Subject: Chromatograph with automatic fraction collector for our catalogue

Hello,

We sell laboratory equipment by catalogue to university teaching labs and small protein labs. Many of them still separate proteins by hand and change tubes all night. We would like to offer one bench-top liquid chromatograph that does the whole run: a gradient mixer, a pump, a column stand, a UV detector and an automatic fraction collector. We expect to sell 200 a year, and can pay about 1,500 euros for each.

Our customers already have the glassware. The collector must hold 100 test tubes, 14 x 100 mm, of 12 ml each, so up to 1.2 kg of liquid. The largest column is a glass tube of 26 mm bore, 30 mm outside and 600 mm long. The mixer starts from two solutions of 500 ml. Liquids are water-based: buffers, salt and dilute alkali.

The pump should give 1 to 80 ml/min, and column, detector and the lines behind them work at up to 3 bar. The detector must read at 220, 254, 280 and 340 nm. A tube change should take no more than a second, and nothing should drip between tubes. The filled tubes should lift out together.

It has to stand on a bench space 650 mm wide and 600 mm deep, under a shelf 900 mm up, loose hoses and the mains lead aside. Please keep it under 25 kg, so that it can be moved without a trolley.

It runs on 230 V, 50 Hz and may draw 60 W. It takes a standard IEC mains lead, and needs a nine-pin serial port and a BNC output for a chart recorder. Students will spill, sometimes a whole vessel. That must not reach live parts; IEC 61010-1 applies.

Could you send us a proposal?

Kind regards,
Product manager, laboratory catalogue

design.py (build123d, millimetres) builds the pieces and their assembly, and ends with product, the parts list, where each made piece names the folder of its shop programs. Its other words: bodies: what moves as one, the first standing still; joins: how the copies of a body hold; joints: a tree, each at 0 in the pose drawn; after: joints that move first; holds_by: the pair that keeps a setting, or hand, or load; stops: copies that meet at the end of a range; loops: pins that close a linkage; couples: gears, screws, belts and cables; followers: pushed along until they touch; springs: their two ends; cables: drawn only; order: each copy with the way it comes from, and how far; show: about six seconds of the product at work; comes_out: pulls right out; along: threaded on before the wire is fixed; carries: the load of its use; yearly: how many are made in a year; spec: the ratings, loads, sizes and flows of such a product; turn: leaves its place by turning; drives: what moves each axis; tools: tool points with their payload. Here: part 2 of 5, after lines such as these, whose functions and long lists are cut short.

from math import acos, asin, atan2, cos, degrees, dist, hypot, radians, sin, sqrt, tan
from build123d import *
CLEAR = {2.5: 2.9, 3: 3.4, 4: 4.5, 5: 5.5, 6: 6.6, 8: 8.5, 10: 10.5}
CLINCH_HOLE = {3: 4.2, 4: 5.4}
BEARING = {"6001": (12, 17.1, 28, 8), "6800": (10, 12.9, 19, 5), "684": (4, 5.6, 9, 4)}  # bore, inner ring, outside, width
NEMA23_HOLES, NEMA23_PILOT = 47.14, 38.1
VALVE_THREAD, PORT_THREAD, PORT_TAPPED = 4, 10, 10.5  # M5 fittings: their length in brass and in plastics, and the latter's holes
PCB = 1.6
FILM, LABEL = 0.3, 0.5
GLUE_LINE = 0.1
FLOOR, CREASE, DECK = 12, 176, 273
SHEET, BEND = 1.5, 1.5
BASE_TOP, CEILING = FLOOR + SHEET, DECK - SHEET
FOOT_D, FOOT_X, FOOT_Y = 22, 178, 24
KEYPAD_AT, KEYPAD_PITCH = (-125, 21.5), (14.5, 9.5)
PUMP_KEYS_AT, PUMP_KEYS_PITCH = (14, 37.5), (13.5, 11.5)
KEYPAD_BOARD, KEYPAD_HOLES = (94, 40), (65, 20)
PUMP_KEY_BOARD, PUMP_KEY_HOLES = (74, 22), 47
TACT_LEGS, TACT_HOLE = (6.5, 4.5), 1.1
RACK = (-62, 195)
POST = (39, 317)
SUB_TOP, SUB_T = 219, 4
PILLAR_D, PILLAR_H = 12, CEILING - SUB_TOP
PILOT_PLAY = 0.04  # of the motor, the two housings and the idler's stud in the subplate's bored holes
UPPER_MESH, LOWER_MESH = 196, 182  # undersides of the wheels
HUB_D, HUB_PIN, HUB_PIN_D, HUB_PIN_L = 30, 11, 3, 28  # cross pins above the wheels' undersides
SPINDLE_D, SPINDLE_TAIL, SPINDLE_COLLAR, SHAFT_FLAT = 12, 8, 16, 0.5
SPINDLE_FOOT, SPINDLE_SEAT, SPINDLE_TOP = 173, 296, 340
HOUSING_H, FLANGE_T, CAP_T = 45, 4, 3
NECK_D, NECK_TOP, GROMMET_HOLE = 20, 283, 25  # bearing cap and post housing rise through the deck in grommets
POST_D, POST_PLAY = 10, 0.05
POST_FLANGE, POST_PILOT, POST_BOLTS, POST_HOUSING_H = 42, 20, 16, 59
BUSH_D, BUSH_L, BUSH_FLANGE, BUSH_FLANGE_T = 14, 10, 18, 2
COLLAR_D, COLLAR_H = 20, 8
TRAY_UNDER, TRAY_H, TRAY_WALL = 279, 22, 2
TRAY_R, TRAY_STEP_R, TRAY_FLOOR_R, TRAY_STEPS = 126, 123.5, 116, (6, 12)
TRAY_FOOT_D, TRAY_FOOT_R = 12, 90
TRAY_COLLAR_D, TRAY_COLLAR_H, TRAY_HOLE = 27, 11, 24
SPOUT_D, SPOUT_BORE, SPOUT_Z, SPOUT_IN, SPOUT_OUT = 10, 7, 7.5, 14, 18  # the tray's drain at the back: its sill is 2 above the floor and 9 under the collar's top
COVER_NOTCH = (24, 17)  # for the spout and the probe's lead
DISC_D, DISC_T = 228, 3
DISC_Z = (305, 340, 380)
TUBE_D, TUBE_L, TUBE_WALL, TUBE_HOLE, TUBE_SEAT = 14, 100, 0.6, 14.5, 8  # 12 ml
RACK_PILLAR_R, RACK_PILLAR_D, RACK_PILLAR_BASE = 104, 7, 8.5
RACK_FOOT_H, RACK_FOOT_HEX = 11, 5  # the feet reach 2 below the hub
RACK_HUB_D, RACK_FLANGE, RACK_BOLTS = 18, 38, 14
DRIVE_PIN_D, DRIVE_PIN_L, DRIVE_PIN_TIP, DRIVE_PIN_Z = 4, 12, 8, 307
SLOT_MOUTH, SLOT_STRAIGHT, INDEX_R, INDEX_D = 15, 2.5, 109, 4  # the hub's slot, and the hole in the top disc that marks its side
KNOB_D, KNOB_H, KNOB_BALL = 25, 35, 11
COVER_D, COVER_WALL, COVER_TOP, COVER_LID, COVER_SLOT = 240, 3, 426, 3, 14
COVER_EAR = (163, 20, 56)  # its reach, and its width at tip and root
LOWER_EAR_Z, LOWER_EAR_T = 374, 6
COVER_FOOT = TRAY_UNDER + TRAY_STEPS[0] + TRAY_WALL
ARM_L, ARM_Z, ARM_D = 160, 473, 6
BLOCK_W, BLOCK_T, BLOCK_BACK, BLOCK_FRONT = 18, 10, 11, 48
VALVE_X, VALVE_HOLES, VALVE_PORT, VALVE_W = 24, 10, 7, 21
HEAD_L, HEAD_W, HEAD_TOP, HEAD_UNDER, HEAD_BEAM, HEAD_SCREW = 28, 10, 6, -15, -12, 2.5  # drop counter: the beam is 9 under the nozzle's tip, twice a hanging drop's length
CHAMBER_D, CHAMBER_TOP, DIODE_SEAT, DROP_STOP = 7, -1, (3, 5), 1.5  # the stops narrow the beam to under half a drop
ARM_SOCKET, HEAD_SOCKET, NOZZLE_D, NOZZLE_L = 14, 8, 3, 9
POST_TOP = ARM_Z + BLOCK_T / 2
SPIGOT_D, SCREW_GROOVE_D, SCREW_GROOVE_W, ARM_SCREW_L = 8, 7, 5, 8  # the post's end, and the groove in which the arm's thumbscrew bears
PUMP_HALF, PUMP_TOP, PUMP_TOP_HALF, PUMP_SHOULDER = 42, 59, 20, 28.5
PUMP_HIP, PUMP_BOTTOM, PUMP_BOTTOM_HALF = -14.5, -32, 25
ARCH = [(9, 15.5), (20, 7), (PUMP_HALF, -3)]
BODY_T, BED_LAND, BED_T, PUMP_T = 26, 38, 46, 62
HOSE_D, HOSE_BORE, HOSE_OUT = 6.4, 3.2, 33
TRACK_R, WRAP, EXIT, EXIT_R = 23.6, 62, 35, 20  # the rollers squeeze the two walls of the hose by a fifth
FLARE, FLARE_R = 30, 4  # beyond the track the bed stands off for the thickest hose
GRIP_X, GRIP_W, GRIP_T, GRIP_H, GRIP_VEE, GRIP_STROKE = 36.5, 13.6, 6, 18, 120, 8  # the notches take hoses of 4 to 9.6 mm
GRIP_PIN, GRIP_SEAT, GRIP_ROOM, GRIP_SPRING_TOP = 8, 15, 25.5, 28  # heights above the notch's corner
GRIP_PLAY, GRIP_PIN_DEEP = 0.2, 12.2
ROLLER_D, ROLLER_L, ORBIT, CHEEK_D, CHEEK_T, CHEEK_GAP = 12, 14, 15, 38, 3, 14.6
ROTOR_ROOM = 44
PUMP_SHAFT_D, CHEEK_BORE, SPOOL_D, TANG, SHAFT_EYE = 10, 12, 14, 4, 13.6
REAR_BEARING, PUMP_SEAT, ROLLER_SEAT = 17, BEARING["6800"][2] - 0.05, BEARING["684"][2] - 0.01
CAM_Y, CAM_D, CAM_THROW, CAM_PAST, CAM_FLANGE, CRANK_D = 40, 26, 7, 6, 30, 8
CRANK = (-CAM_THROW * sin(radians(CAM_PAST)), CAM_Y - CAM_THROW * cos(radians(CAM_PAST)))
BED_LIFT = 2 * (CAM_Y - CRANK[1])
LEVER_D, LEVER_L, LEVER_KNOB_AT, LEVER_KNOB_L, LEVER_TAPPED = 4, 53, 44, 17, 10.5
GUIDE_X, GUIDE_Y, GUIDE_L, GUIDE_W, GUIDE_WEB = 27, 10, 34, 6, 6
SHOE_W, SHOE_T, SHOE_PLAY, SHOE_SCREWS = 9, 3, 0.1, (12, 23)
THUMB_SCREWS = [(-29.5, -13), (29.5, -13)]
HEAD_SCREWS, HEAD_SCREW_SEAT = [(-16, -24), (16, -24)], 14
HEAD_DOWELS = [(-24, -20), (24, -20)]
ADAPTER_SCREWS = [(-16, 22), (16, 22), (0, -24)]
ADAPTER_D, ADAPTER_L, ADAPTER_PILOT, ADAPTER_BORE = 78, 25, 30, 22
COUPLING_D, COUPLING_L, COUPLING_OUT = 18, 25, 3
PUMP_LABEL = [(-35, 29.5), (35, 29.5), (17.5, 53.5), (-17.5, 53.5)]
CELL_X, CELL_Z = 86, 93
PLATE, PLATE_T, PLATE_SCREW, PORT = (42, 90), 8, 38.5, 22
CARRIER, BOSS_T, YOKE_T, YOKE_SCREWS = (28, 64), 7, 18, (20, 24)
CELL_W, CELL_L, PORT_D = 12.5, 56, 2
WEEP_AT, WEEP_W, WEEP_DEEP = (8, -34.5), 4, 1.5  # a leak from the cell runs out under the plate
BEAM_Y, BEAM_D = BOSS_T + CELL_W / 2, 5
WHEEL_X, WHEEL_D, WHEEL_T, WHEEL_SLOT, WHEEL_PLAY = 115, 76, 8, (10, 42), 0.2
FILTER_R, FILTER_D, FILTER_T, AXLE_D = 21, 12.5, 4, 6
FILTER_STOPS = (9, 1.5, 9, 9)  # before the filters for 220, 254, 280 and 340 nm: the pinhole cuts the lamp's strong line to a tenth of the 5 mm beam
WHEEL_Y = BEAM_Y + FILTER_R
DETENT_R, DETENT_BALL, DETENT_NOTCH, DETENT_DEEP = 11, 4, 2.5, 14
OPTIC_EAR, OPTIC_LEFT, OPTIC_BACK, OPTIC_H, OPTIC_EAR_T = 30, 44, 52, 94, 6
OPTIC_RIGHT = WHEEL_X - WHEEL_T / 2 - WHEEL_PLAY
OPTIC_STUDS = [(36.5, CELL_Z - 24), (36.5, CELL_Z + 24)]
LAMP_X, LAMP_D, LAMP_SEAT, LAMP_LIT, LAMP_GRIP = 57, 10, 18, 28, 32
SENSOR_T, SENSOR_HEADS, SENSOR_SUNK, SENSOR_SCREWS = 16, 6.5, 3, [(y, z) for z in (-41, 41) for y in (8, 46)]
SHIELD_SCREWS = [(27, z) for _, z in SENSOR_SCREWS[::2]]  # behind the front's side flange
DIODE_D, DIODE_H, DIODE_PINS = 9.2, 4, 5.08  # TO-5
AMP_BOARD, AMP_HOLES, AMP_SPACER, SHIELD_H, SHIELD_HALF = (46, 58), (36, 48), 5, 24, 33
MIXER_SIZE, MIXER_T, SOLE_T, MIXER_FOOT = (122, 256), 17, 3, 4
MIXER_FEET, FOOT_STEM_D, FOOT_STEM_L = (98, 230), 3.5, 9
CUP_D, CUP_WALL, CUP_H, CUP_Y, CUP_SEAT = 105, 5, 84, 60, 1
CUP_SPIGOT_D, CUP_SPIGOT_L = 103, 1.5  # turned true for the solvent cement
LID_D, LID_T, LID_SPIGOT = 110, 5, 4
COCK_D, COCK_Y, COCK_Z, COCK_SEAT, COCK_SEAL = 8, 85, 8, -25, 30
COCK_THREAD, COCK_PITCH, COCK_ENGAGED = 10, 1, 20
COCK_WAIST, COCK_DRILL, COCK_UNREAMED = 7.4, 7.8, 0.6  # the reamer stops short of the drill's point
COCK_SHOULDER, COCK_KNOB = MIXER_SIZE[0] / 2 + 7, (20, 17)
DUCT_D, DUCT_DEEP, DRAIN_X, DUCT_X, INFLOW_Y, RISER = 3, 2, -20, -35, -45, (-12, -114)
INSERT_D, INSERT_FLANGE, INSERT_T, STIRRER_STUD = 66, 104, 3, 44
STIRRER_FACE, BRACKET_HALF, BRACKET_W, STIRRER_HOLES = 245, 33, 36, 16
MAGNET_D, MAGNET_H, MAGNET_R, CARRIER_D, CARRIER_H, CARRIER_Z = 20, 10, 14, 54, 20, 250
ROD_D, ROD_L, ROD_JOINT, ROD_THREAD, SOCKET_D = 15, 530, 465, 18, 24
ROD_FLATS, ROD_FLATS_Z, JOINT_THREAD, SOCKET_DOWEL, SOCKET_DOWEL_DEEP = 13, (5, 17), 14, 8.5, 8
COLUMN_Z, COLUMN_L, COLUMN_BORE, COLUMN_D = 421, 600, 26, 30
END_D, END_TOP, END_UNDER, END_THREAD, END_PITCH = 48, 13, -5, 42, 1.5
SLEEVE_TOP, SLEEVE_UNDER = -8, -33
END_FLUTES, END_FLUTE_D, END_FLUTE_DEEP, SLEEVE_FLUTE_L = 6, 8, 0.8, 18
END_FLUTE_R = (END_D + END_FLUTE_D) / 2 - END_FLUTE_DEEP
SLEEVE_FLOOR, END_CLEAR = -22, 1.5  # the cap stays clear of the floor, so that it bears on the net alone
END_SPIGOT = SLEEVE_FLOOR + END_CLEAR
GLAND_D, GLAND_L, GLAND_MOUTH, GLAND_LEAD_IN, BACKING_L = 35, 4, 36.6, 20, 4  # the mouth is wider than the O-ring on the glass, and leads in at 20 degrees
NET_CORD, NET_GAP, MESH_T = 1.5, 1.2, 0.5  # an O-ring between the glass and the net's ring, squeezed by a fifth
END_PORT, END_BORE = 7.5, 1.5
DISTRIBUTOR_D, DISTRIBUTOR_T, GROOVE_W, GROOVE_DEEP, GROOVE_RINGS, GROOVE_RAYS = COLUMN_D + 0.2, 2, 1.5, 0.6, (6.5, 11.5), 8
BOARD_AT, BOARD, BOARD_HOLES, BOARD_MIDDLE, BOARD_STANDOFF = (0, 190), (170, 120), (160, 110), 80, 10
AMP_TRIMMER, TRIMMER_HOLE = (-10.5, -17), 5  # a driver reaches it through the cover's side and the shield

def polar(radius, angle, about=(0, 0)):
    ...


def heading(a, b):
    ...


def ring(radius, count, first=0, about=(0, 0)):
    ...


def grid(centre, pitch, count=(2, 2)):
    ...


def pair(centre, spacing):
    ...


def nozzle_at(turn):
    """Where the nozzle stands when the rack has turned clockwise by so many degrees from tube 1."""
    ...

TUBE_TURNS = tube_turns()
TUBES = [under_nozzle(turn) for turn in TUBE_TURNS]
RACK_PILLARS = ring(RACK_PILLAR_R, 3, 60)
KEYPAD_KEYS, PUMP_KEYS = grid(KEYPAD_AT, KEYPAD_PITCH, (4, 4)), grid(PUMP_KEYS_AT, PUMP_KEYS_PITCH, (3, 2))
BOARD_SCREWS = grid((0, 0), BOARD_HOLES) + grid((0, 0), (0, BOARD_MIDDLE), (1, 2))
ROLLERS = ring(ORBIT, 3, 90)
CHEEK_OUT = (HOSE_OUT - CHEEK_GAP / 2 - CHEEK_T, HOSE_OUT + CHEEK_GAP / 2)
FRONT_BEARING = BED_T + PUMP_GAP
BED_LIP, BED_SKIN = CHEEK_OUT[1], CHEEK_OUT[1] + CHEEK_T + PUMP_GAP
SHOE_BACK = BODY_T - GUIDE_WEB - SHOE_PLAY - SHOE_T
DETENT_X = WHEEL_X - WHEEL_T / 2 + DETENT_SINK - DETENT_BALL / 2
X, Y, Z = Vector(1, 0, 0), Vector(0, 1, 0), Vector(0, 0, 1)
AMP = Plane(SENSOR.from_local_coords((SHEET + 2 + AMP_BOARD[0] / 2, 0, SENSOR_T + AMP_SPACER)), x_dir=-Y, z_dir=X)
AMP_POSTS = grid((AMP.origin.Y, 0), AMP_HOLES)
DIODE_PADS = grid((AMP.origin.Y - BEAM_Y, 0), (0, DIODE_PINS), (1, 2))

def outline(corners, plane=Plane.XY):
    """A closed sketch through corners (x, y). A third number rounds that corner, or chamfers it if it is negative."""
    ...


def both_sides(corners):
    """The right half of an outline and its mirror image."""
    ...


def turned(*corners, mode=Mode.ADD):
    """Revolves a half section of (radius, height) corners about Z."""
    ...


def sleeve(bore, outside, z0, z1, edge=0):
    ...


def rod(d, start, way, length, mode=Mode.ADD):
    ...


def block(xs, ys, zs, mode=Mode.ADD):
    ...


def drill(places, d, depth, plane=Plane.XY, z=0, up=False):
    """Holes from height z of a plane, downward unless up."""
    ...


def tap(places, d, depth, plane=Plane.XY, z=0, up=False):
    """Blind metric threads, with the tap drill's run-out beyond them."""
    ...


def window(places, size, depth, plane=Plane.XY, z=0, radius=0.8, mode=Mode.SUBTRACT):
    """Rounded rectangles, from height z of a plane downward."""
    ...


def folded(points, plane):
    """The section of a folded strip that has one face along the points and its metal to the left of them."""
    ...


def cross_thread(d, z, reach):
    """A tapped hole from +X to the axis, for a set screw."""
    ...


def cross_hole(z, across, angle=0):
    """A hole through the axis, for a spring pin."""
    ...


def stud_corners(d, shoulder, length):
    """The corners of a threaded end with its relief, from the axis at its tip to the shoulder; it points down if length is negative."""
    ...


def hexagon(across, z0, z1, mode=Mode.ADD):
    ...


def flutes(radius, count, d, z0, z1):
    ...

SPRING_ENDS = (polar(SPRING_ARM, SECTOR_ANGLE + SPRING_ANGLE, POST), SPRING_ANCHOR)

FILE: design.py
ARM_SPRING = dict(wire=0.6, outer=6, fitted_length=round(dist(*SPRING_ENDS) - 7, 1))
GRIP_SPRING = dict(wire=0.45, outer=4, fitted_length=GRIP_SPRING_TOP - GRIP_SEAT)
DETENT_SPRING = dict(wire=0.5, outer=3.8, fitted_length=round(DETENT_X - DETENT_BALL / 2 - OPTIC_RIGHT + DETENT_DEEP, 1))


def coil(wire, outer, fitted_length):
    with BuildPart() as part:
        sleeve(outer - 2 * wire, outer, 0, fitted_length)
    return part.part


def make_arm_spring():
    return coil(**ARM_SPRING)


def make_post_housing():
    r, pilot = NECK_D / 2, (POST_PILOT - PILOT_PLAY) / 2
    with BuildPart() as part:
        turned((BUSH_D / 2, -SUB_T, -0.4), (pilot, -SUB_T, -0.4), (pilot, 0), (POST_FLANGE / 2, 0, -0.5), (POST_FLANGE / 2, FLANGE_T, -0.5), (r, FLANGE_T),
               (r, POST_HOUSING_H, -0.5), (BUSH_D / 2, POST_HOUSING_H, -0.4))
        drill(ring(POST_BOLTS, 3, 90), CLEAR[4], FLANGE_T, z=FLANGE_T)
    return part.part


def make_post_bush():
    seat = BUSH_D / 2 + 0.02
    with BuildPart() as part:
        turned((POST_D / 2, -BUSH_L), (seat, -BUSH_L, -0.4), (seat, 0), (BUSH_FLANGE / 2, 0), (BUSH_FLANGE / 2, BUSH_FLANGE_T, -0.3), (POST_D / 2, BUSH_FLANGE_T, -0.3))
    return part.part


def make_post():
    """The arm sits on its shoulder, where the thumbscrew clamps it at any angle: over tube 1, or aside. The groove keeps the screw's marks off the fit."""
    r, spigot, top = (POST_D - POST_PLAY) / 2, (SPIGOT_D - POST_PLAY) / 2, POST_TOP - UPPER_MESH
    floor, low, high = SCREW_GROOVE_D / 2, *(ARM_Z - UPPER_MESH + s * SCREW_GROOVE_W / 2 for s in (-1, 1))
    with BuildPart() as part:
        turned((0, 0), (r, 0, -0.5), (r, top - BLOCK_T, -0.2), (spigot, top - BLOCK_T), (spigot, top, -0.5), (0, top))
        turned((floor, low), (r, low), (r, high), (floor, high), mode=Mode.SUBTRACT)
        cross_hole(HUB_PIN, POST_D)
    return part.part


def make_post_collar():
    with BuildPart() as part:
        sleeve(POST_D, COLLAR_D, 0, COLLAR_H, 0.4)
        cross_thread(4, COLLAR_H / 2, COLLAR_D)
    return part.part


# ---- Tray, rack and dust cover

def tray_face(inward):
    """The tray's stepped skin from the axis to the rim, so far inside its outer face."""
    low, high = TRAY_STEPS
    bend = lambda outside: TRAY_WALL + 1 - inward if outside else 1 + inward
    return [(0, inward), (TRAY_FLOOR_R - 0.4 - inward, inward, bend(True)), (TRAY_FLOOR_R - inward, low + inward, bend(False)), (TRAY_STEP_R - inward, low + inward, bend(True)),
            (TRAY_STEP_R + 0.3 - inward, high - 1 + 0.4 * inward), (TRAY_R - 0.4 - inward, high + 1 + 0.4 * inward), (TRAY_R - inward, TRAY_H)]


def make_tray():
    with BuildPart() as part:
        turned(*tray_face(0), *tray_face(TRAY_WALL)[::-1])
        drill([(0, 0)], TRAY_HOLE, TRAY_WALL, up=True)
        rod(SPOUT_D + GLUE_LINE, (0, TRAY_R, SPOUT_Z), -Y, SPOUT_IN + 1, Mode.SUBTRACT)
    return part.part


def make_tray_spout():
    """Cemented in the tray's wall, with a barb for a hose of 10 mm bore. z = 0 is the collar that stops it."""
    r, bore = SPOUT_D / 2, SPOUT_BORE / 2
    with BuildPart() as part:
        turned((bore, -SPOUT_IN), (r, -SPOUT_IN, -0.4), (r, 0), (r + 1.5, 0), (r + 1.5, 2), (r, 2), (r, SPOUT_OUT - 6), (r + 0.7, SPOUT_OUT - 6), (r + 0.7, SPOUT_OUT - 5), (r - 0.2, SPOUT_OUT), (bore, SPOUT_OUT))
    return part.part


def make_tray_collar():
    """It drops over the bearing cap's neck."""
    bore, spigot, seat, deep = SPINDLE_COLLAR / 2 + 0.5, TRAY_HOLE / 2 - 0.05, NECK_D / 2 + 0.15, NECK_TOP + 0.5 - TRAY_UNDER - TRAY_WALL
    with BuildPart() as part:
        turned((bore, deep), (seat, deep), (seat, -TRAY_WALL, -0.3), (spigot, -TRAY_WALL), (spigot, 0), (TRAY_COLLAR_D / 2, 0), (TRAY_COLLAR_D / 2, TRAY_COLLAR_H, -0.5), (bore, TRAY_COLLAR_H))
    return part.part


def make_tray_foot():
    high = TRAY_UNDER - DECK - GLUE_LINE
    with BuildPart() as part:
        turned((0, 0), (TRAY_FOOT_D / 2, 0, -0.5), (TRAY_FOOT_D / 2, high), (0, high))
    return part.part


def rack_disc(tube_hole, centre_hole, screws=(), marks=()):
    with BuildPart() as part:
        with BuildSketch():
            Circle(DISC_D / 2)
            Circle(centre_hole / 2, mode=Mode.SUBTRACT)
            with Locations(*TUBES):
                Circle(tube_hole / 2, mode=Mode.SUBTRACT)
        extrude(amount=DISC_T)
        drill(RACK_PILLARS, CLEAR[4], DISC_T, up=True)
        drill(screws, CLEAR[3], DISC_T, up=True)
        drill(marks, INDEX_D, DISC_T, up=True)
    return part.part


def make_bottom_disc():
    return rack_disc(TUBE_SEAT, RACK_HUB_D + 0.2, ring(RACK_BOLTS, 3, 60))


def make_middle_disc():
    return rack_disc(TUBE_HOLE, RACK_HUB_D + 0.2)


def make_top_disc():
    return rack_disc(TUBE_HOLE, CLEAR[8], marks=[(INDEX_R, 0)])


SLOT_HALF, SLOT_FROM, SLOT_END = DRIVE_PIN_D / 2 + 0.03, DRIVE_PIN_Z - DISC_Z[0] - SLOT_STRAIGHT, DRIVE_PIN_Z - DISC_Z[0] + DRIVE_PIN_D / 2 + 0.5


def make_rack_hub():
    """z = 0 is the bottom disc's underside. Two ramps lead the spindle's drive pin into its slot; a rack that misses them stands so high that the dust cover won't seat."""
    under, top, r = SPINDLE_SEAT - DISC_Z[0], DISC_Z[2] - DISC_Z[0], RACK_HUB_D / 2
    with BuildPart() as part:
        turned(*stud_corners(8, top, 14), (r, top, -0.4), (r, 0), (RACK_FLANGE / 2, 0, -0.3), (RACK_FLANGE / 2, -4, -0.3), (r + 1, -4), (r + 1, under, -0.4), (SPINDLE_D / 2, under, -0.5),
               (SPINDLE_D / 2, SPINDLE_TOP + 3 - DISC_Z[0]), (0, SPINDLE_TOP + 3 - DISC_Z[0]))
        drill(ring(RACK_BOLTS, 3, 60), 3, 4)
        slot = [(SLOT_MOUTH / 2, under), (SLOT_HALF, SLOT_FROM), (SLOT_HALF, SLOT_END, 1.6)]
        extrude(outline(both_sides(slot), Plane.YZ), amount=RACK_FLANGE / 2, dir=X, mode=Mode.SUBTRACT)
    return part.part


def make_rack_knob():
    ball, neck = KNOB_BALL / 2, 4.3
    centre = KNOB_H - ball
    waist = centre - sqrt(ball**2 - neck**2)
    with BuildPart() as part:
        with BuildSketch(Plane.XZ):
            with BuildLine():
                Polyline((0, KNOB_H), (0, 0), (KNOB_D / 2, 0), (KNOB_D / 2, 15))
                RadiusArc((KNOB_D / 2, 15), (neck, waist - 1.5), -10)
                Line((neck, waist - 1.5), (neck, waist))
                ThreePointArc((neck, waist), (ball, centre), (0, KNOB_H))
            make_face()
        revolve(axis=Axis.Z)
        tap([(0, 0)], 8, 13, up=True)
    return part.part


def rack_foot_blank():
    r, corners = RACK_PILLAR_D / 2 - 0.3, RACK_PILLAR_BASE / 2
    with BuildPart() as part:
        turned(*stud_corners(4, 0, 10), (corners, 0), (corners, -RACK_FOOT_HEX), (r, -RACK_FOOT_HEX), (r, -RACK_FOOT_H, 2.5), (0, -RACK_FOOT_H))
    return part.part


def make_rack_foot():
    """A domed foot with a hexagon."""
    with BuildPart() as part:
        add(rack_foot_blank())
        hexagon(RACK_PILLAR_D, -RACK_FOOT_H, RACK_FOOT_H, Mode.INTERSECT)
    return part.part


def make_lower_pillar():
    top, r = DISC_Z[1] - DISC_Z[0] - DISC_T, RACK_PILLAR_D / 2
    with BuildPart() as part:
        turned(*stud_corners(4, top, 10), (r, top), (r, 24), (RACK_PILLAR_BASE / 2, 23), (RACK_PILLAR_BASE / 2, 0, -0.3), (0, 0))
        tap([(0, 0)], 4, 9, up=True)
    return part.part


def make_upper_pillar():
    top = DISC_Z[2] - DISC_Z[1] - DISC_T
    with BuildPart() as part:
        sleeve(0, RACK_PILLAR_D, 0, top, 0.3)
        tap([(0, 0)], 4, 9, up=True)
        tap([(0, 0)], 4, 9, z=top)
    return part.part


def make_cover_wall():
    with BuildPart() as part:
        sleeve(COVER_D - 2 * COVER_WALL, COVER_D, 0, COVER_TOP - COVER_FOOT)
        block((-COVER_NOTCH[0] / 2, COVER_NOTCH[0] / 2), (0, COVER_D), (0, COVER_NOTCH[1]), Mode.SUBTRACT)
    return part.part


def ear_outline():
    (reach, tip, root), edge = COVER_EAR, -POST_D / 2 - 0.3
    return Rot(0, 0, heading(RACK, POST)) * outline([(100, edge), (100, edge - root), (reach, edge - tip, 8), (reach, edge, 2)])


def make_cover_lid():
    """Drops fall through a slot, which lies along the nozzle's path when the ears are turned against the post."""
    path = [Vector(*nozzle_at(turn)) - Vector(*RACK) for turn in (0, TUBE_TURNS[-1] / 2, TUBE_TURNS[-1])]
    with BuildPart() as part:
        with BuildSketch():
            Circle(COVER_D / 2 + 1)
            add(ear_outline())
            SlotArc(Edge.make_three_point_arc(*path), COVER_SLOT, mode=Mode.SUBTRACT)
        extrude(amount=COVER_LID)
    return part.part


def make_cover_ear():
    with BuildPart() as part:
        with BuildSketch():
            add(ear_outline())
            Circle(COVER_D / 2 + GLUE_LINE / 2, mode=Mode.SUBTRACT)
        extrude(amount=LOWER_EAR_T)
    return part.part


# ---- Drip arm: x runs along the arm from the post

def make_arm_block():
    side = Plane.XZ.offset(-BLOCK_W / 2)
    with BuildPart() as part:
        window([((BLOCK_FRONT - BLOCK_BACK) / 2, 0)], (BLOCK_FRONT + BLOCK_BACK, BLOCK_W), BLOCK_T, z=BLOCK_T / 2, radius=3, mode=Mode.ADD)
        drill([(0, 0)], SPIGOT_D, BLOCK_T, z=BLOCK_T / 2)
        drill(pair((VALVE_X, 0), VALVE_HOLES), CLEAR[3], BLOCK_T, z=BLOCK_T / 2)
        drill([(0, 0)], ARM_D, ARM_SOCKET, Plane.YZ, BLOCK_FRONT)
        drill([(0, 0)], 4, BLOCK_W / 2, side, up=True)
        drill([(BLOCK_FRONT - ARM_SOCKET / 2, 0)], 3, BLOCK_W / 2, side, up=True)
    return part.part


def make_arm_rod():
    with BuildPart() as part:
        sleeve(0, ARM_D - 0.05, 0, ARM_L - HEAD_L / 2 + HEAD_SOCKET - BLOCK_FRONT + ARM_SOCKET, 0.4)
    return part.part


def make_drip_head():
    """The nozzle ends in a chamber, where each drop falls through an infrared beam."""
    end, (seat, deep) = HEAD_L / 2, DIODE_SEAT
    beam = [(end, 0), (end, seat / 2), (end - deep, seat / 2), (end - deep - 0.3 * (seat - DROP_STOP), DROP_STOP / 2)]
    with BuildPart() as part:
        window([(0, 0)], (HEAD_L, HEAD_W), HEAD_TOP - HEAD_UNDER, z=HEAD_TOP, radius=2, mode=Mode.ADD)
        drill([(0, 0)], NOZZLE_D, HEAD_TOP - HEAD_UNDER, z=HEAD_TOP)
        drill([(0, 0)], CHAMBER_D, CHAMBER_TOP - HEAD_UNDER, z=HEAD_UNDER, up=True)
        drill([(0, 0)], ARM_D, HEAD_SOCKET, Plane.YZ, -HEAD_L / 2, up=True)
        revolve(outline(both_sides(beam), Plane.XY.offset(HEAD_BEAM)), Axis((0, 0, HEAD_BEAM), X), mode=Mode.SUBTRACT)
        drill([(0, HEAD_SCREW)], 3, HEAD_L / 2, Plane.YZ, HEAD_L / 2)
        drill([(-HEAD_L / 2 + HEAD_SOCKET / 2, 0)], 3, HEAD_TOP, z=HEAD_TOP)
    return part.part


def make_nozzle():
    with BuildPart() as part:
        turned((0.5, -NOZZLE_L), (0.9, -NOZZLE_L), (NOZZLE_D / 2 - 0.03, 2 - NOZZLE_L), (NOZZLE_D / 2 - 0.03, 0), (2.5, 0), (2.5, 2, -0.3), (1.1, 2), (1.1, 7), (0.5, 7))
        drill([(0, 0)], 1.4, 11, z=7)
    return part.part


# ---- Pump: z is out from the front wall

def hose_side(offset, slope=EXIT, bend_r=EXIT_R):
    """Three stretches beside the hose's right half: round the rotor, the reverse bend, and out. Outward offsets are positive."""
    r, reach = TRACK_R - HOSE_D / 2, PUMP_HALF + 2
    centre = polar(r + bend_r, 90 - WRAP)
    bend = [polar(bend_r - offset, 270 - a, centre) for a in (WRAP, (WRAP + slope) / 2, slope)]
    return [(0, r + offset), polar(r + offset, 90 - WRAP / 2)], bend, (reach, bend[-1][1] - (reach - bend[-1][0]) * tan(radians(slope)))


def below_hose(offset, *exit):
    """All that lies under a line beside the hose."""
    wrap, bend, end = hose_side(offset, *exit)
    with BuildSketch() as sketch:
        with BuildLine():
            ThreePointArc((-bend[0][0], bend[0][1]), wrap[0], bend[0])
            for s in (1, -1):
                ThreePointArc(*((s * x, y) for x, y in bend))
                Polyline(*((s * x, y) for x, y in (bend[-1], end, (end[0], PUMP_BOTTOM - 2), (0, PUMP_BOTTOM - 2))))
        make_face()
    return sketch.sketch


PUMP_UPPER = [(PUMP_HALF, PUMP_SHOULDER, 1), (PUMP_TOP_HALF, PUMP_TOP, 1)]
PUMP_LOWER = [(PUMP_BOTTOM_HALF, PUMP_BOTTOM, 1), (PUMP_HALF, PUMP_HIP, 1)]
GUIDES, GRIPPERS = pair((0, GUIDE_Y), 2 * GUIDE_X), pair((0, 0), 2 * GRIP_X)
BED_SCREWS = [p for y in SHOE_SCREWS for p in pair((0, y), 2 * GUIDE_X)]


def make_pump_body():
    slots, slot_l = pair((0, GUIDE_Y + BED_LIFT / 2), 2 * GUIDE_X), GUIDE_L + BED_LIFT + 0.2
    with BuildPart() as part:
        extrude(outline(both_sides(PUMP_LOWER + PUMP_UPPER)), amount=BODY_T, dir=Z)
        drill([(0, 0)], ROTOR_ROOM, BODY_T - REAR_BEARING - BEARING["6800"][3], z=BODY_T)
        drill([(0, 0)], PUMP_SEAT, BODY_T - REAR_BEARING, z=BODY_T)
        drill([(0, 0)], 15, BODY_T, up=True)
        drill([(0, 0)], ADAPTER_PILOT + 0.2, 4, up=True)
        drill([(0, CAM_Y)], CAM_D, BODY_T, up=True)
        drill([(0, CAM_Y)], CAM_FLANGE + 1, 3.2, up=True)
        window(slots, (GUIDE_W + SHOE_PLAY, slot_l), BODY_T, z=BODY_T, radius=(GUIDE_W + SHOE_PLAY) / 2)
        window(slots, (SHOE_W + 1, slot_l + 1), BODY_T - GUIDE_WEB, z=BODY_T - GUIDE_WEB, radius=(SHOE_W + 1) / 2)
        drill(THUMB_SCREWS + HEAD_SCREWS, CLEAR[4], BODY_T, up=True)
        drill(HEAD_SCREWS, 8, HEAD_SCREW_SEAT, up=True)
        drill(ADAPTER_SCREWS, 9, 4, up=True)
        drill(HEAD_DOWELS, 3, 7, z=BODY_T)
    return part.part


def make_pump_front():
    """The front wall, with the saddle on which the grippers press the hose."""
    face = both_sides(PUMP_LOWER + [(*ARCH[2], 1), (*ARCH[1], 8), (*ARCH[0], 1)])
    with BuildPart() as part:
        extrude(outline(face, Plane.XY.offset(FRONT_BEARING)), amount=PUMP_T - FRONT_BEARING, dir=Z)
        chamfer(part.edges().group_by(Axis.Z)[-1], 0.6)
        with BuildSketch(Plane.XY.offset(BODY_T)):
            add(outline(face))
            add(below_hose(-HOSE_D / 2), mode=Mode.INTERSECT)
            Circle(ROTOR_ROOM / 2, mode=Mode.SUBTRACT)
        extrude(amount=FRONT_BEARING - BODY_T)
        drill([(0, 0)], PUMP_SEAT, BEARING["6800"][3], z=FRONT_BEARING, up=True)
        drill([(0, 0)], SHAFT_EYE, PUMP_T - FRONT_BEARING, z=PUMP_T)
        drill(THUMB_SCREWS, CLEAR[4], PUMP_T - BODY_T, z=PUMP_T)
        tap(HEAD_SCREWS, 4, 10, z=BODY_T, up=True)
        drill(HEAD_DOWELS, 3.1, 6, z=BODY_T, up=True)
    return part.part


def label_outline(margin=0):
    with BuildSketch() as sketch:
        add(outline([(x, y, 1.8) for x, y in PUMP_LABEL]))
        if margin:
            offset(amount=margin)
    return sketch.sketch


def make_tube_bed():
    """Slides up and down on two shoes; the crank pin runs in its cross slot. The track is as wide as the rollers, and a lip keeps the hose on them."""
    rest, channel = CRANK[1] - LEVER_D / 2, GRIP_T + GRIP_PLAY
    with BuildPart() as part:
        extrude(outline(both_sides([(PUMP_HALF, PUMP_HIP)] + PUMP_UPPER), Plane.XY.offset(BODY_T)), amount=BED_T - BODY_T, dir=Z)
        opening = [(PUMP_HALF + 2, PUMP_BOTTOM), (PUMP_HALF + 2, ARCH[-1][1] + 0.5), *((x, y + 1.2, 3) for x, y in ARCH[-2::-1])]
        with BuildSketch(Plane.XY.offset(BED_LIP)):
            add(outline(both_sides(opening)))
            add(below_hose(HOSE_D / 2), mode=Mode.INTERSECT)
        extrude(amount=BED_T - BED_LIP, mode=Mode.SUBTRACT)
        extrude(Pos(0, 0, BODY_T) * below_hose(HOSE_D / 2, FLARE, FLARE_R + HOSE_D / 2), amount=BED_LIP - BODY_T, dir=Z, mode=Mode.SUBTRACT)
        chamfer(part.edges().group_by(Axis.Z)[-1], 0.6)
        drill([(0, 0)], CHEEK_D + 1, BED_SKIN - BED_LIP, z=BED_SKIN)
        block((-PUMP_HALF, PUMP_HALF), (rest, PUMP_TOP), (BODY_T, BED_LAND), Mode.SUBTRACT)
        window([(CAM_THROW / 2, CRANK[1])], (CAM_THROW + CRANK_D + 4, CRANK_D + 0.1), BED_SKIN - BODY_T, z=BED_SKIN, radius=CRANK_D / 2 - 0.5)
        tap(BED_SCREWS, 3, 8, z=BODY_T, up=True)
        window(GRIPPERS, (channel, 2 * GRIP_ROOM), BED_LIP - BODY_T, z=BED_LIP, radius=channel / 2)
        for (x, _), side in zip(GRIPPERS, (-1, 1)):
            rod(GRIP_SPRING["outer"] + GRIP_PLAY, (x, GRIP_SPRING_TOP, HOSE_OUT), -Y, GRIP_SPRING_TOP, Mode.SUBTRACT)
            rod(3, (side * PUMP_HALF, GRIP_PIN, HOSE_OUT), X * -side, GRIP_PIN_DEEP, Mode.SUBTRACT)
        extrude(Pos(0, 0, BED_T) * label_outline(0.3), amount=LABEL, dir=-Z, mode=Mode.SUBTRACT)
    return part.part

def make_bed_shoe():
    """Runs in a slot of the body, with its flange behind the web. z = 0 is the flange's back."""
    high = BODY_T - SHOE_BACK
    with BuildPart() as part:
        window([(0, 0)], (SHOE_W, GUIDE_L + 0.8), SHOE_T, z=SHOE_T, radius=SHOE_W / 2, mode=Mode.ADD)
        window([(0, 0)], (GUIDE_W, GUIDE_L), high - SHOE_T, z=high, radius=GUIDE_W / 2, mode=Mode.ADD)
        drill([(0, y - GUIDE_Y) for y in SHOE_SCREWS], CLEAR[3], high, up=True)
    return part.part


def make_gripper():
    """Its notch centres the hose on the rollers and presses it on the saddle; a pin in the slot keeps it in the bed. z runs along the hose."""
    half, land = GRIP_W / 2, 0.8
    tips = -(half - land) / tan(radians(GRIP_VEE / 2))
    with BuildPart() as part:
        extrude(outline([(0, 0, 1.6), (half - land, tips), (half, tips), (half, GRIP_H), (-half, GRIP_H), (-half, tips), (land - half, tips)]), amount=GRIP_T / 2, both=True)
        window([(0, GRIP_PIN)], (3 + GRIP_PLAY, GRIP_STROKE + 3), GRIP_T, z=GRIP_T / 2, radius=(3 + GRIP_PLAY) / 2)
        rod(GRIP_SPRING["outer"] + GRIP_PLAY, (0, GRIP_SEAT, 0), Y, GRIP_H - GRIP_SEAT, Mode.SUBTRACT)
    return part.part


def make_gripper_spring():
    return coil(**GRIP_SPRING)


def make_pump_label():
    with BuildPart() as part:
        extrude(label_outline(), amount=LABEL, dir=Z)
    return part.part


def make_pump_shaft():
    """A tang behind for the motor, and a slot in front for a second head."""
    journal, seat, spool = PUMP_SHAFT_D / 2, CHEEK_BORE / 2 + 0.02, SPOOL_D / 2
    back, tail, nose = REAR_BEARING + BEARING["6800"][3], -3, PUMP_T - 3
    with BuildPart() as part:
        turned((0, tail), (journal, tail, -0.5), (journal, back), (seat, back, -0.3), (seat, CHEEK_OUT[0] + CHEEK_T), (spool, CHEEK_OUT[0] + CHEEK_T), (spool, CHEEK_OUT[1]), (seat, CHEEK_OUT[1]),
               (seat, FRONT_BEARING - 0.1, -0.3), (journal, FRONT_BEARING - 0.1), (journal, nose, -0.5), (0, nose))
        for s in (1, -1):
            block((s * (TANG / 2 - 0.05), s * journal), (-journal, journal), (tail, COUPLING_OUT + 1), Mode.SUBTRACT)
        block((-TANG / 2, TANG / 2), (-journal, journal), (nose - 5, nose), Mode.SUBTRACT)
    return part.part


def make_rotor_cheek():
    with BuildPart() as part:
        sleeve(CHEEK_BORE, CHEEK_D, 0, CHEEK_T, 0.3)
        drill(ROLLERS, 3, CHEEK_T, up=True)
    return part.part


def make_roller_pin():
    end, seat, half, collar = 1.515, BEARING["684"][0] / 2, CHEEK_GAP / 2, ROLLER_L / 2 - BEARING["684"][3]
    corners = [(0, half + CHEEK_T), (end, half + CHEEK_T, -0.3), (end, half), (seat, half), (seat, collar), (2.5, collar)]
    with BuildPart() as part:
        turned(*corners, *((c[0], -c[1], *c[2:]) for c in corners[::-1]))
    return part.part


def make_roller():
    with BuildPart() as part:
        sleeve(ROLLER_SEAT, ROLLER_D, -ROLLER_L / 2, ROLLER_L / 2, 0.3)
    return part.part


def make_eccentric():
    r = CAM_D / 2 - 0.05
    with BuildPart() as part:
        turned((0, 0.2), (CAM_FLANGE / 2, 0.2, -0.3), (CAM_FLANGE / 2, 3.2), (r, 3.2), (r, BODY_T - 0.2, -0.5), (0, BODY_T - 0.2))
        drill([(0, -CAM_THROW)], CRANK_D, BODY_T, up=True)
    return part.part


def make_crank_pin():
    with BuildPart() as part:
        turned((0, BODY_T - 14), (CRANK_D / 2 + 0.02, BODY_T - 14, -0.5), (CRANK_D / 2 + 0.02, BODY_T - 1), (CRANK_D / 2, BODY_T), (CRANK_D / 2, BED_SKIN - 0.5, -0.4), (0, BED_SKIN - 0.5))
        drill([(0, HOSE_OUT)], LEVER_D + 0.1, CRANK_D + 2, Plane.YZ, CRANK_D / 2 + 1)
    return part.part


def make_lever():
    with BuildPart() as part:
        sleeve(0, LEVER_D, -CRANK_D / 2 + 0.5, LEVER_L, 0.5)
    return part.part


def make_lever_knob():
    with BuildPart() as part:
        turned((0, 0), (3.2, 0), (5.5, 3, 1), (4, LEVER_KNOB_L, 1), (0, LEVER_KNOB_L))
        tap([(0, 0)], 4, LEVER_TAPPED, up=True)
    return part.part


def make_pump_adapter():
    """z = 0 is the inside of the front wall; the NEMA 23 motor sits on the far face."""
    r, bore = ADAPTER_D / 2, ADAPTER_BORE / 2
    with BuildPart() as part:
        turned((bore, SHEET + 3), (ADAPTER_PILOT / 2, SHEET + 3, -0.5), (ADAPTER_PILOT / 2, 0), (r, 0, -0.5), (r, -ADAPTER_L, -0.5), (NEMA23_PILOT / 2 + 0.03, -ADAPTER_L, -0.4),
               (NEMA23_PILOT / 2 + 0.03, -ADAPTER_L + 2), (bore, -ADAPTER_L + 2))
        tap(THUMB_SCREWS + ADAPTER_SCREWS, 4, 10)
        tap(grid((0, 0), (NEMA23_HOLES, NEMA23_HOLES)), 4, 9, z=-ADAPTER_L, up=True)
    return part.part


def make_pump_coupling():
    with BuildPart() as part:
        sleeve(0, COUPLING_D, -COUPLING_L, 0, 0.5)
        drill([(0, 0)], 8.05, 16.5, z=-COUPLING_L, up=True)
        block((-TANG / 2, TANG / 2), (-COUPLING_D, COUPLING_D), (-6.2, 0), Mode.SUBTRACT)
        cross_thread(4, -COUPLING_L + 7, COUPLING_D)
    return part.part


# ---- Detector

PORTS = [(0, -PORT), (0, PORT)]
PLATE_SCREWS = [(0, -PLATE_SCREW), (0, PLATE_SCREW)]


def make_cell_plate():
    with BuildPart() as part:
        window([(0, 0)], PLATE, PLATE_T, z=PLATE_T, radius=1, mode=Mode.ADD)
        chamfer(part.edges().group_by(Axis.Z)[-1], 0.5)
        window([(0, 0)], CARRIER, BOSS_T, radius=3, mode=Mode.ADD)
        drill(PLATE_SCREWS, CLEAR[4], PLATE_T, z=PLATE_T)
        window([(WEEP_AT[0], -PLATE[1] / 2)], (WEEP_W, PLATE[1] + 2 * WEEP_AT[1] + WEEP_W), WEEP_DEEP, z=WEEP_DEEP, radius=WEEP_W / 2)
        drill(PORTS, PORT_D, PLATE_T + BOSS_T, z=PLATE_T)
        tap(PORTS, 5, PORT_TAPPED, z=PLATE_T)
        drill(PORTS, 6, 1.2, z=-BOSS_T, up=True)  # O-ring seats
        tap(grid((0, 0), YOKE_SCREWS), 3, 8, z=-BOSS_T, up=True)
    return part.part


def make_cell_yoke():
    """Presses the quartz cell on its seals; the beam crosses it along x."""
    with BuildPart() as part:
        window([(0, 0)], CARRIER, YOKE_T, radius=3, mode=Mode.ADD)
        window([(0, 0)], (CELL_W + 0.2, CELL_L + 4), CELL_W, radius=2.6)
        drill(grid((0, 0), YOKE_SCREWS), CLEAR[3], YOKE_T)
        drill([(0, -CELL_W / 2)], BEAM_D, CARRIER[0], Plane.YZ, CARRIER[0] / 2)
    return part.part


def make_optical_block():
    """Holds the lamp, which pulls out to the rear, shuts in the cell and carries the filter wheel. It is drawn about the cell's ports."""
    left, right, ear, half = OPTIC_LEFT - CELL_X, OPTIC_RIGHT - CELL_X, OPTIC_EAR - CELL_X, OPTIC_H / 2
    side, lamp = Plane((right, 0, 0), x_dir=-Z, z_dir=X), [(LAMP_X - CELL_X, 0)]
    with BuildPart() as part:
        block((left, right), (-half, half), (-OPTIC_BACK, -SHEET))
        block((ear, left), (-half, half), (-SHEET - OPTIC_EAR_T, -SHEET))
        window([(0, 0)], (CARRIER[0] + 2, CARRIER[1] + 2), BOSS_T + YOKE_T + 3 - SHEET, z=-SHEET, radius=5.5)
        tap(PLATE_SCREWS, 4, 10, z=-SHEET)
        drill([(x - CELL_X, z - CELL_Z) for x, z in OPTIC_STUDS], CLEAR[4], OPTIC_EAR_T, z=-SHEET)
        drill(lamp, LAMP_D, LAMP_SEAT, z=-OPTIC_BACK, up=True)
        drill(lamp, LAMP_D - 2, LAMP_SEAT + LAMP_LIT + 2, z=-OPTIC_BACK, up=True)
        drill([(0, OPTIC_BACK - LAMP_SEAT / 2)], 4, LAMP_X - OPTIC_LEFT, Plane((left, 0, 0), x_dir=-Y, z_dir=X), up=True)
        drill([(BEAM_Y, 0)], BEAM_D, OPTIC_RIGHT - LAMP_X, side)
        drill([(WHEEL_Y, 0)], AXLE_D, 11, side)
        drill([(WHEEL_Y + DETENT_R, 0)], DETENT_BALL + 0.1, DETENT_DEEP, side)
        tap(SENSOR_SCREWS, 3, 9, side)
    return part.part


def make_filter_wheel():
    with BuildPart() as part:
        sleeve(AXLE_D + 0.1, WHEEL_D, 0, WHEEL_T, 0.5)  # the rim is knurled
        for place, d in zip(ring(FILTER_R, 4), FILTER_STOPS):
            drill([place], d, WHEEL_T, up=True)
        drill(ring(FILTER_R, 4), FILTER_D + 0.1, FILTER_T + 1, z=WHEEL_T)
        drill(ring(DETENT_R, 4), DETENT_NOTCH, WHEEL_T, up=True)
    return part.part


def make_detent_spring():
    return coil(**DETENT_SPRING)


def make_sensor_plate():
    """Covers the filter wheel and holds the photodiode in the beam."""
    room = WHEEL_T + 2 * WHEEL_PLAY
    with BuildPart() as part:
        block((SHEET, OPTIC_BACK), (-OPTIC_H / 2, OPTIC_H / 2), (0, SENSOR_T))
        drill([(WHEEL_Y, 0)], WHEEL_D + 1.5, room, up=True)
        drill([(WHEEL_Y, 0)], AXLE_D + 0.1, 5, z=room, up=True)
        drill([(BEAM_Y, 0)], BEAM_D, SENSOR_T, up=True)
        drill([(BEAM_Y, 0)], DIODE_D + 0.1, DIODE_H, z=SENSOR_T)
        drill(SENSOR_SCREWS, CLEAR[3], SENSOR_T, up=True)
        drill(SENSOR_SCREWS, SENSOR_HEADS, SENSOR_SUNK, z=SENSOR_T)
        tap(SHIELD_SCREWS, 3, 7.5, z=SENSOR_T)
        drill(AMP_POSTS, 3, SENSOR_T - room, z=SENSOR_T)
    return part.part


def make_board_spacer():
    with BuildPart() as part:
        sleeve(CLEAR[3], 6, 0, AMP_SPACER)
    return part.part


def make_shield():
    right = [(OPTIC_H / 2, 0), (SHIELD_HALF, 0), (SHIELD_HALF, SHIELD_H)]
    with BuildPart() as part:
        extrude(folded(both_sides(right)[::-1], Plane.YZ.offset(SHEET + 1)), amount=OPTIC_BACK - SHEET - 1, dir=X)
        drill(SHIELD_SCREWS, CLEAR[3], SHEET, up=True)
        drill([(AMP.origin.Y - AMP_TRIMMER[0], -AMP_TRIMMER[1])], TRIMMER_HOLE, SHEET, z=SHIELD_H, up=True)
    return part.part


# ---- Boards

def bare_board(size, holes):
    with BuildPart() as part:
        window([(0, 0)], size, PCB, z=PCB, radius=2, mode=Mode.ADD)
        drill(holes, 3.2, PCB, up=True)
    return part.part


def make_controller_board():
    return bare_board(BOARD, BOARD_SCREWS)


def key_board(size, holes, keys, centre):
    with BuildPart() as part:
        add(bare_board(size, holes))
        with BuildSketch():
            with Locations(*(leg for x, y in keys for leg in grid((x - centre[0], y - centre[1]), TACT_LEGS))):
                Circle(TACT_HOLE / 2)
        extrude(amount=PCB, mode=Mode.SUBTRACT)
    return part.part


def make_keypad_board():
    return key_board(KEYPAD_BOARD, grid((0, 0), KEYPAD_HOLES), KEYPAD_KEYS, KEYPAD_AT)


def make_pump_key_board():
    return key_board(PUMP_KEY_BOARD, pair((0, 0), PUMP_KEY_HOLES), PUMP_KEYS, PUMP_KEYS_AT)


def make_amplifier_board():
    with BuildPart() as part:
        add(bare_board(AMP_BOARD, grid((0, 0), AMP_HOLES)))
        drill(DIODE_PADS, 0.7, PCB, up=True)
    return part.part


# ---- Gradient mixer

CUPS = [(0, -CUP_Y), (0, CUP_Y)]
COCKS = [(DRAIN_X, -COCK_Y), (DRAIN_X, COCK_Y)]
CHANNELS = [((DUCT_X, -COCK_Y), RISER), ((DUCT_X, COCK_Y), (DUCT_X, INFLOW_Y))]

COCK_CORE, COCK_LEAD_IN = COCK_THREAD - COCK_PITCH, MIXER_SIZE[0] / 2 - COCK_ENGAGED - 4.5 * COCK_PITCH
COCK_POINT = COCK_SEAT + 0.3 * (COCK_DRILL - DUCT_D)
# A 30 degree lead-in takes the O-ring into the reamed bore, whose drill point centres the duct that forms the seat.
COCK_BORE = [(MIXER_SIZE[0] / 2, 0), (MIXER_SIZE[0] / 2, COCK_CORE / 2), (COCK_LEAD_IN, COCK_CORE / 2), (COCK_LEAD_IN - (COCK_CORE - COCK_D) / 2 / tan(radians(30)), COCK_D / 2),
             (COCK_POINT + COCK_UNREAMED, COCK_D / 2), (COCK_POINT + COCK_UNREAMED, COCK_DRILL / 2), (COCK_POINT, COCK_DRILL / 2),
             (COCK_SEAT, DUCT_D / 2), (DUCT_X - 2, DUCT_D / 2), (DUCT_X - 2, 0)]


def make_mixer_base():
    """Each cup drains past the needle of its cock into a channel underneath: the rear one into the front cup, the front one to the outlet."""
    half, front, axes = MIXER_SIZE[0] / 2, Plane.XZ.offset(MIXER_SIZE[1] / 2), [(y, COCK_Z) for _, y in COCKS]
    with BuildPart() as part:
        window([(0, 0)], MIXER_SIZE, MIXER_T, z=MIXER_T, radius=3, mode=Mode.ADD)
        drill(CUPS, CUP_SPIGOT_D + GLUE_LINE, CUP_SEAT, z=MIXER_T)
        drill(axes, COCK_THREAD, COCK_ENGAGED + 1.5 * COCK_PITCH, Plane.YZ, half)
        for y, z in axes:
            revolve(outline(COCK_BORE, Plane((0, y, z), x_dir=X, z_dir=Z)), Axis((0, y, z), X), mode=Mode.SUBTRACT)
        drill(COCKS, DUCT_D, MIXER_T - COCK_Z, z=MIXER_T)
        drill([(DUCT_X, INFLOW_Y)], DUCT_D, MIXER_T, up=True)
        drill(grid((0, 0), MIXER_FEET), FOOT_STEM_D, FOOT_STEM_L - SOLE_T + 1, up=True)
        drill([start for start, _ in CHANNELS] + [RISER], DUCT_D, COCK_Z, up=True)
        with BuildSketch():
            for start, end in CHANNELS:
                SlotCenterPoint((Vector(start) + Vector(end)) / 2, end, DUCT_D + 1)
        extrude(amount=DUCT_DEEP, mode=Mode.SUBTRACT)
        drill([(RISER[0], COCK_Z)], DUCT_D, MIXER_SIZE[1] / 2 + RISER[1] + 4, front)
        tap([(RISER[0], COCK_Z)], 5, PORT_TAPPED, front)
    return part.part


def make_mixer_sole():
    with BuildPart() as part:
        window([(0, 0)], MIXER_SIZE, SOLE_T, radius=3, mode=Mode.ADD)
        drill(grid((0, 0), MIXER_FEET), FOOT_STEM_D + 0.5, SOLE_T)
    return part.part


def make_cup():
    """It stands on the faced end of its spigot; the shoulder stays clear of the base, and takes a fillet of cement."""
    r, bore, spigot = CUP_D / 2, CUP_D / 2 - CUP_WALL, CUP_SPIGOT_D / 2
    with BuildPart() as part:
        turned((bore, 0), (spigot, 0, -0.2), (spigot, CUP_SPIGOT_L), (r, CUP_SPIGOT_L), (r, CUP_H, -0.4), (bore, CUP_H))
    return part.part


def make_cup_lid():
    spigot, vent = CUP_D / 2 - CUP_WALL - 0.5, 1
    with BuildPart() as part:
        turned((vent, -LID_SPIGOT), (spigot, -LID_SPIGOT, -1), (spigot, 0), (LID_D / 2, 0), (LID_D / 2, LID_T, -0.5), (vent, LID_T))
    return part.part


COCK_THREAD_FROM = MIXER_SIZE[0] / 2 - COCK_ENGAGED


def make_cock_needle():
    """z runs across the mixer from its middle. The cone shuts on the edge of the duct, where the slim stem lets it centre itself, and an O-ring seals the stem."""
    r, neck, root, thread, stem, end = COCK_D / 2 - 0.05, 2.5, 2.8, COCK_THREAD / 2, 3.04, COCK_SHOULDER + 12
    apex = COCK_SEAT - DUCT_D / 2
    with BuildPart() as part:
        turned((0, apex + 0.5), (0.5, apex + 0.5), (neck, apex + neck), (neck, DRAIN_X + 3), (COCK_WAIST / 2, DRAIN_X + 3, -0.5), (COCK_WAIST / 2, COCK_SEAL - 5), (r, COCK_SEAL - 4),
               (r, COCK_SEAL - 1), (root, COCK_SEAL - 1), (root, COCK_SEAL + 1), (r, COCK_SEAL + 1),
               (r, COCK_THREAD_FROM), (thread, COCK_THREAD_FROM, -0.7), (thread, COCK_SHOULDER), (stem, COCK_SHOULDER), (stem, end, -0.4), (0, end))
        block((-stem, stem), (stem - 1.5, stem), (COCK_SHOULDER + 2, end), Mode.SUBTRACT)  # for a 6 mm D-shaft knob
    return part.part


def make_deck_insert():
    with BuildPart() as part:
        turned((0, SHEET), (INSERT_D / 2, SHEET), (INSERT_D / 2, 0), (INSERT_FLANGE / 2, 0), (INSERT_FLANGE / 2, -INSERT_T), (CARRIER_D / 2 + 3, -INSERT_T), (CARRIER_D / 2 + 3, -0.5), (0, -0.5))
        drill(pair((0, 0), 2 * STIRRER_STUD), CLEAR[4], INSERT_T)
    return part.part


def make_stirrer_bracket():
    """z = 0 is the motor's face."""
    rise = CEILING - INSERT_T - SHEET - STIRRER_FACE
    right = [(BRACKET_HALF, 0), (BRACKET_HALF, rise), (INSERT_FLANGE / 2, rise)]
    with BuildPart() as part:
        extrude(folded([(-x, z) for x, z in right[::-1]] + right, Plane.XZ), amount=BRACKET_W / 2, both=True)
        drill([(0, 0)], 10.2, SHEET, up=True)
        drill(pair((0, 0), STIRRER_HOLES), CLEAR[2.5], SHEET, up=True)
        drill(pair((0, 0), 2 * STIRRER_STUD), CLEAR[4], SHEET, z=rise, up=True)
    return part.part


def make_magnet_carrier():
    with BuildPart() as part:
        turned((1.15, 0), (6, 0, -0.3), (6, 8), (CARRIER_D / 2, 8, -0.3), (CARRIER_D / 2, CARRIER_H, -0.3), (1.15, CARRIER_H))
        drill(ring(MAGNET_R, 2, 90), MAGNET_D + 0.1, MAGNET_H, z=CARRIER_H)
        cross_thread(3, 4, 6)
    return part.part


# ---- Column stand

def make_stand_rod():
    """A spanner on its flats draws it down on bare metal of the deck."""
    with BuildPart() as part:
        turned(*stud_corners(10, 0, -ROD_THREAD), (ROD_D / 2, 0), (ROD_D / 2, ROD_JOINT, -0.8), (0, ROD_JOINT))
        tap([(0, 0)], 8, JOINT_THREAD + 1, z=ROD_JOINT)
        for s in (1, -1):
            block((s * ROD_FLATS / 2, s * ROD_D), (-ROD_D, ROD_D), ROD_FLATS_Z, Mode.SUBTRACT)
    return part.part


def make_rod_extension():
    with BuildPart() as part:
        turned(*stud_corners(8, 0, -JOINT_THREAD), (ROD_D / 2, 0, -0.8), (ROD_D / 2, ROD_L - ROD_JOINT, -1), (0, ROD_L - ROD_JOINT))
    return part.part


def make_rod_socket():
    with BuildPart() as part:
        sleeve(0, SOCKET_D, 0, PILLAR_H, 0.5)
        tap([(0, 0)], 10, ROD_THREAD + 1, z=PILLAR_H)
        tap([(0, 0)], 6, 13, up=True)
        drill([(SOCKET_DOWEL, 0)], 3, SOCKET_DOWEL_DEEP + 0.5, up=True)
    return part.part


def make_column_cap():
    """z = 0 is the end of the glass. Its floor clamps distributor, net and the net's seal on the glass; the O-ring in its mouth seals outward."""
    r, thread, bore = END_D / 2, END_THREAD / 2, COLUMN_D / 2 + 0.2
    lead_in, gland, floor = (GLAND_MOUTH - GLAND_D) / 2 / tan(radians(GLAND_LEAD_IN)), SLEEVE_FLOOR + BACKING_L + GLAND_L, NET_GAP + MESH_T + DISTRIBUTOR_T
    with BuildPart() as part:
        turned((END_BORE / 2, END_TOP), (r, END_TOP, -1), (r, END_UNDER, -0.5), (thread - 1.1, END_UNDER), (thread - 1.1, END_UNDER - 3), (thread, END_UNDER - 3), (thread, END_SPIGOT, -1),
               (GLAND_MOUTH / 2, END_SPIGOT), (GLAND_D / 2, END_SPIGOT + lead_in), (GLAND_D / 2, gland), (bore, gland, -0.3), (bore, floor), (END_BORE / 2, floor))
        flutes(END_FLUTE_R, END_FLUTES, END_FLUTE_D, END_UNDER, END_TOP)
        drill([(0, 0)], 6, END_PORT - 1.5, z=END_TOP)
        drill([(0, 0)], 5, END_PORT, z=END_TOP)
    return part.part


def make_distributor():
    """The net lies on its lands, and its grooves join the whole end of the bed to the port."""
    with BuildPart() as part:
        sleeve(END_BORE, DISTRIBUTOR_D, 0, DISTRIBUTOR_T)
        with BuildSketch():
            for r in GROOVE_RINGS[::-1]:
                Circle(r + GROOVE_W / 2)
                Circle(r - GROOVE_W / 2, mode=Mode.SUBTRACT)
            with PolarLocations(0, GROOVE_RAYS // 2, angular_range=180):
                Rectangle(2 * GROOVE_RINGS[-1], GROOVE_W)
        extrude(amount=GROOVE_DEEP, mode=Mode.SUBTRACT)
    return part.part


def make_column_sleeve():
    """Bonded to the glass, it holds the cap against the pressure."""
    r, thread, bore = END_D / 2, END_THREAD / 2, COLUMN_D / 2 + 0.1
    with BuildPart() as part:
        turned((thread, SLEEVE_TOP), (r, SLEEVE_TOP, -0.5), (r, SLEEVE_UNDER, -1), (bore, SLEEVE_UNDER), (bore, SLEEVE_FLOOR), (thread + 0.2, SLEEVE_FLOOR), (thread + 0.2, SLEEVE_FLOOR + 4), (thread, SLEEVE_FLOOR + 4))
        flutes(END_FLUTE_R, END_FLUTES, END_FLUTE_D, SLEEVE_UNDER, SLEEVE_UNDER + SLEEVE_FLUTE_L)
    return part.part


def make_backing_ring():
    """Stands on the sleeve's floor and reaches into the cap, where it keeps the O-ring beyond the lead-in."""
    return make_ring(COLUMN_D + 0.2, GLAND_D - 0.2, BACKING_L)


# ---- Standard parts

def make_screw(d, length):
    """ISO 7045 pan head, cross recessed."""
    head, high = {2.5: (5, 2.1), 3: (5.6, 2.4), 4: (8, 3.1)}[d]
    with BuildPart() as part:
        turned((0, -length), (d / 2, -length, -0.12 * d), (d / 2, 0), (head / 2, 0), (head / 2, high, high / 2), (0, high))
        for size in ((d, d / 5), (d / 5, d)):
            window([(0, 0)], size, high / 2, z=high, radius=0)
    return part.part


def make_cap_screw(d, length):
    """ISO 4762."""
    head, key = {3: (5.5, 2.5), 4: (7, 3), 6: (10, 5)}[d]
    with BuildPart() as part:
        turned((0, -length), (d / 2, -length, -0.12 * d), (d / 2, 0), (head / 2, 0), (head / 2, d, -d / 10), (0, d))
        hexagon(key, d / 2, d, Mode.SUBTRACT)
    return part.part


def make_set_screw(d, length):
    """ISO 4026."""
    with BuildPart() as part:
        turned((0, -length), (d / 2, -length, -0.12 * d), (d / 2, 0), (0, 0))
        hexagon(d / 2, -d / 2, 0, Mode.SUBTRACT)
    return part.part


def make_nut(d, across, high):
    with BuildPart() as part:
        hexagon(across, 0, high)
        drill([(0, 0)], d, high, up=True)
    return part.part


def make_lock_nut(d, across, flats, high):
    """ISO 10511."""
    with BuildPart() as part:
        add(make_nut(d, across, flats))
        turned((d / 2, flats), (0.47 * across, flats), (0.4 * across, high), (d / 2, high))
    return part.part


def make_ring(bore, outside, high):
    """Washers, standoffs, bearing rings, magnets and filters."""
    with BuildPart() as part:
        sleeve(bore, outside, 0, high)
    return part.part


def make_pin(d, length):
    """Dowel pins, grooved pins and clinch studs."""
    with BuildPart() as part:
        sleeve(0, d, 0, length, d / 10)
    return part.part


def make_spring_pin(d, length):
    """ISO 8752, as fitted."""
    with BuildPart() as part:
        turned((0.3 * d, 0), (d / 2, 0, -d / 10), (d / 2, length, -d / 10), (0.3 * d, length))
        block((0, d), (-0.1, 0.1), (0, length), Mode.SUBTRACT)
    return part.part


def make_clinch_nut():
    with BuildPart() as part:
        sleeve(4, 7.9, 0, 2)
        sleeve(4, CLINCH_HOLE[4], -0.9, 0)
    return part.part


def make_bearing(name):
    bore, inner, outside, width = BEARING[name]
    return make_ring(bore, inner, width), make_ring(inner + 0.6, outside, width)


def make_o_ring(bore, cord):
    with BuildPart() as part:
        Torus((bore + cord) / 2, cord / 2)
    return part.part


def make_e_clip():
    with BuildPart() as part:
        sleeve(5, 11, 0, 0.7)
        block((0, 6), (-2.1, 2.1), (0, 0.7), Mode.SUBTRACT)
    return part.part


def make_ball():
    with BuildPart() as part:
        Sphere(DETENT_BALL / 2)
    return part.part


# ---- Bought units

def make_foot():
    with BuildPart() as part:
        turned((CLEAR[4] / 2, 0), (FOOT_D / 2, 0), (FOOT_D / 2 - 1, -FLOOR, 3), (5, -FLOOR), (5, -FLOOR / 2), (CLEAR[4] / 2, -FLOOR / 2))
    return part.part


def make_mixer_foot():
    """Its stem is drawn a little into the hole that it grips."""
    stem = FOOT_STEM_D / 2 + 0.1
    with BuildPart() as part:
        turned((0, FOOT_STEM_L), (stem, FOOT_STEM_L, -0.8), (stem, 0), (7, 0), (5.9, -MIXER_FOOT, 1), (0, -MIXER_FOOT))
    return part.part


def make_grommet():
    """z = 0 is the top of the deck, through which its tapered lip is pushed. It is drawn a little into the neck that it grips."""
    bore, groove, rim = NECK_D / 2 - 0.2, GROMMET_HOLE / 2, GROMMET_HOLE / 2 + 2
    with BuildPart() as part:
        turned((bore, 2, -0.8), (rim, 2, 1.5), (rim, 0), (groove, 0), (groove, -SHEET), (groove + 0.8, -SHEET), (groove - 0.5, -SHEET - 2), (bore, -SHEET - 2, -0.8))
    return part.part
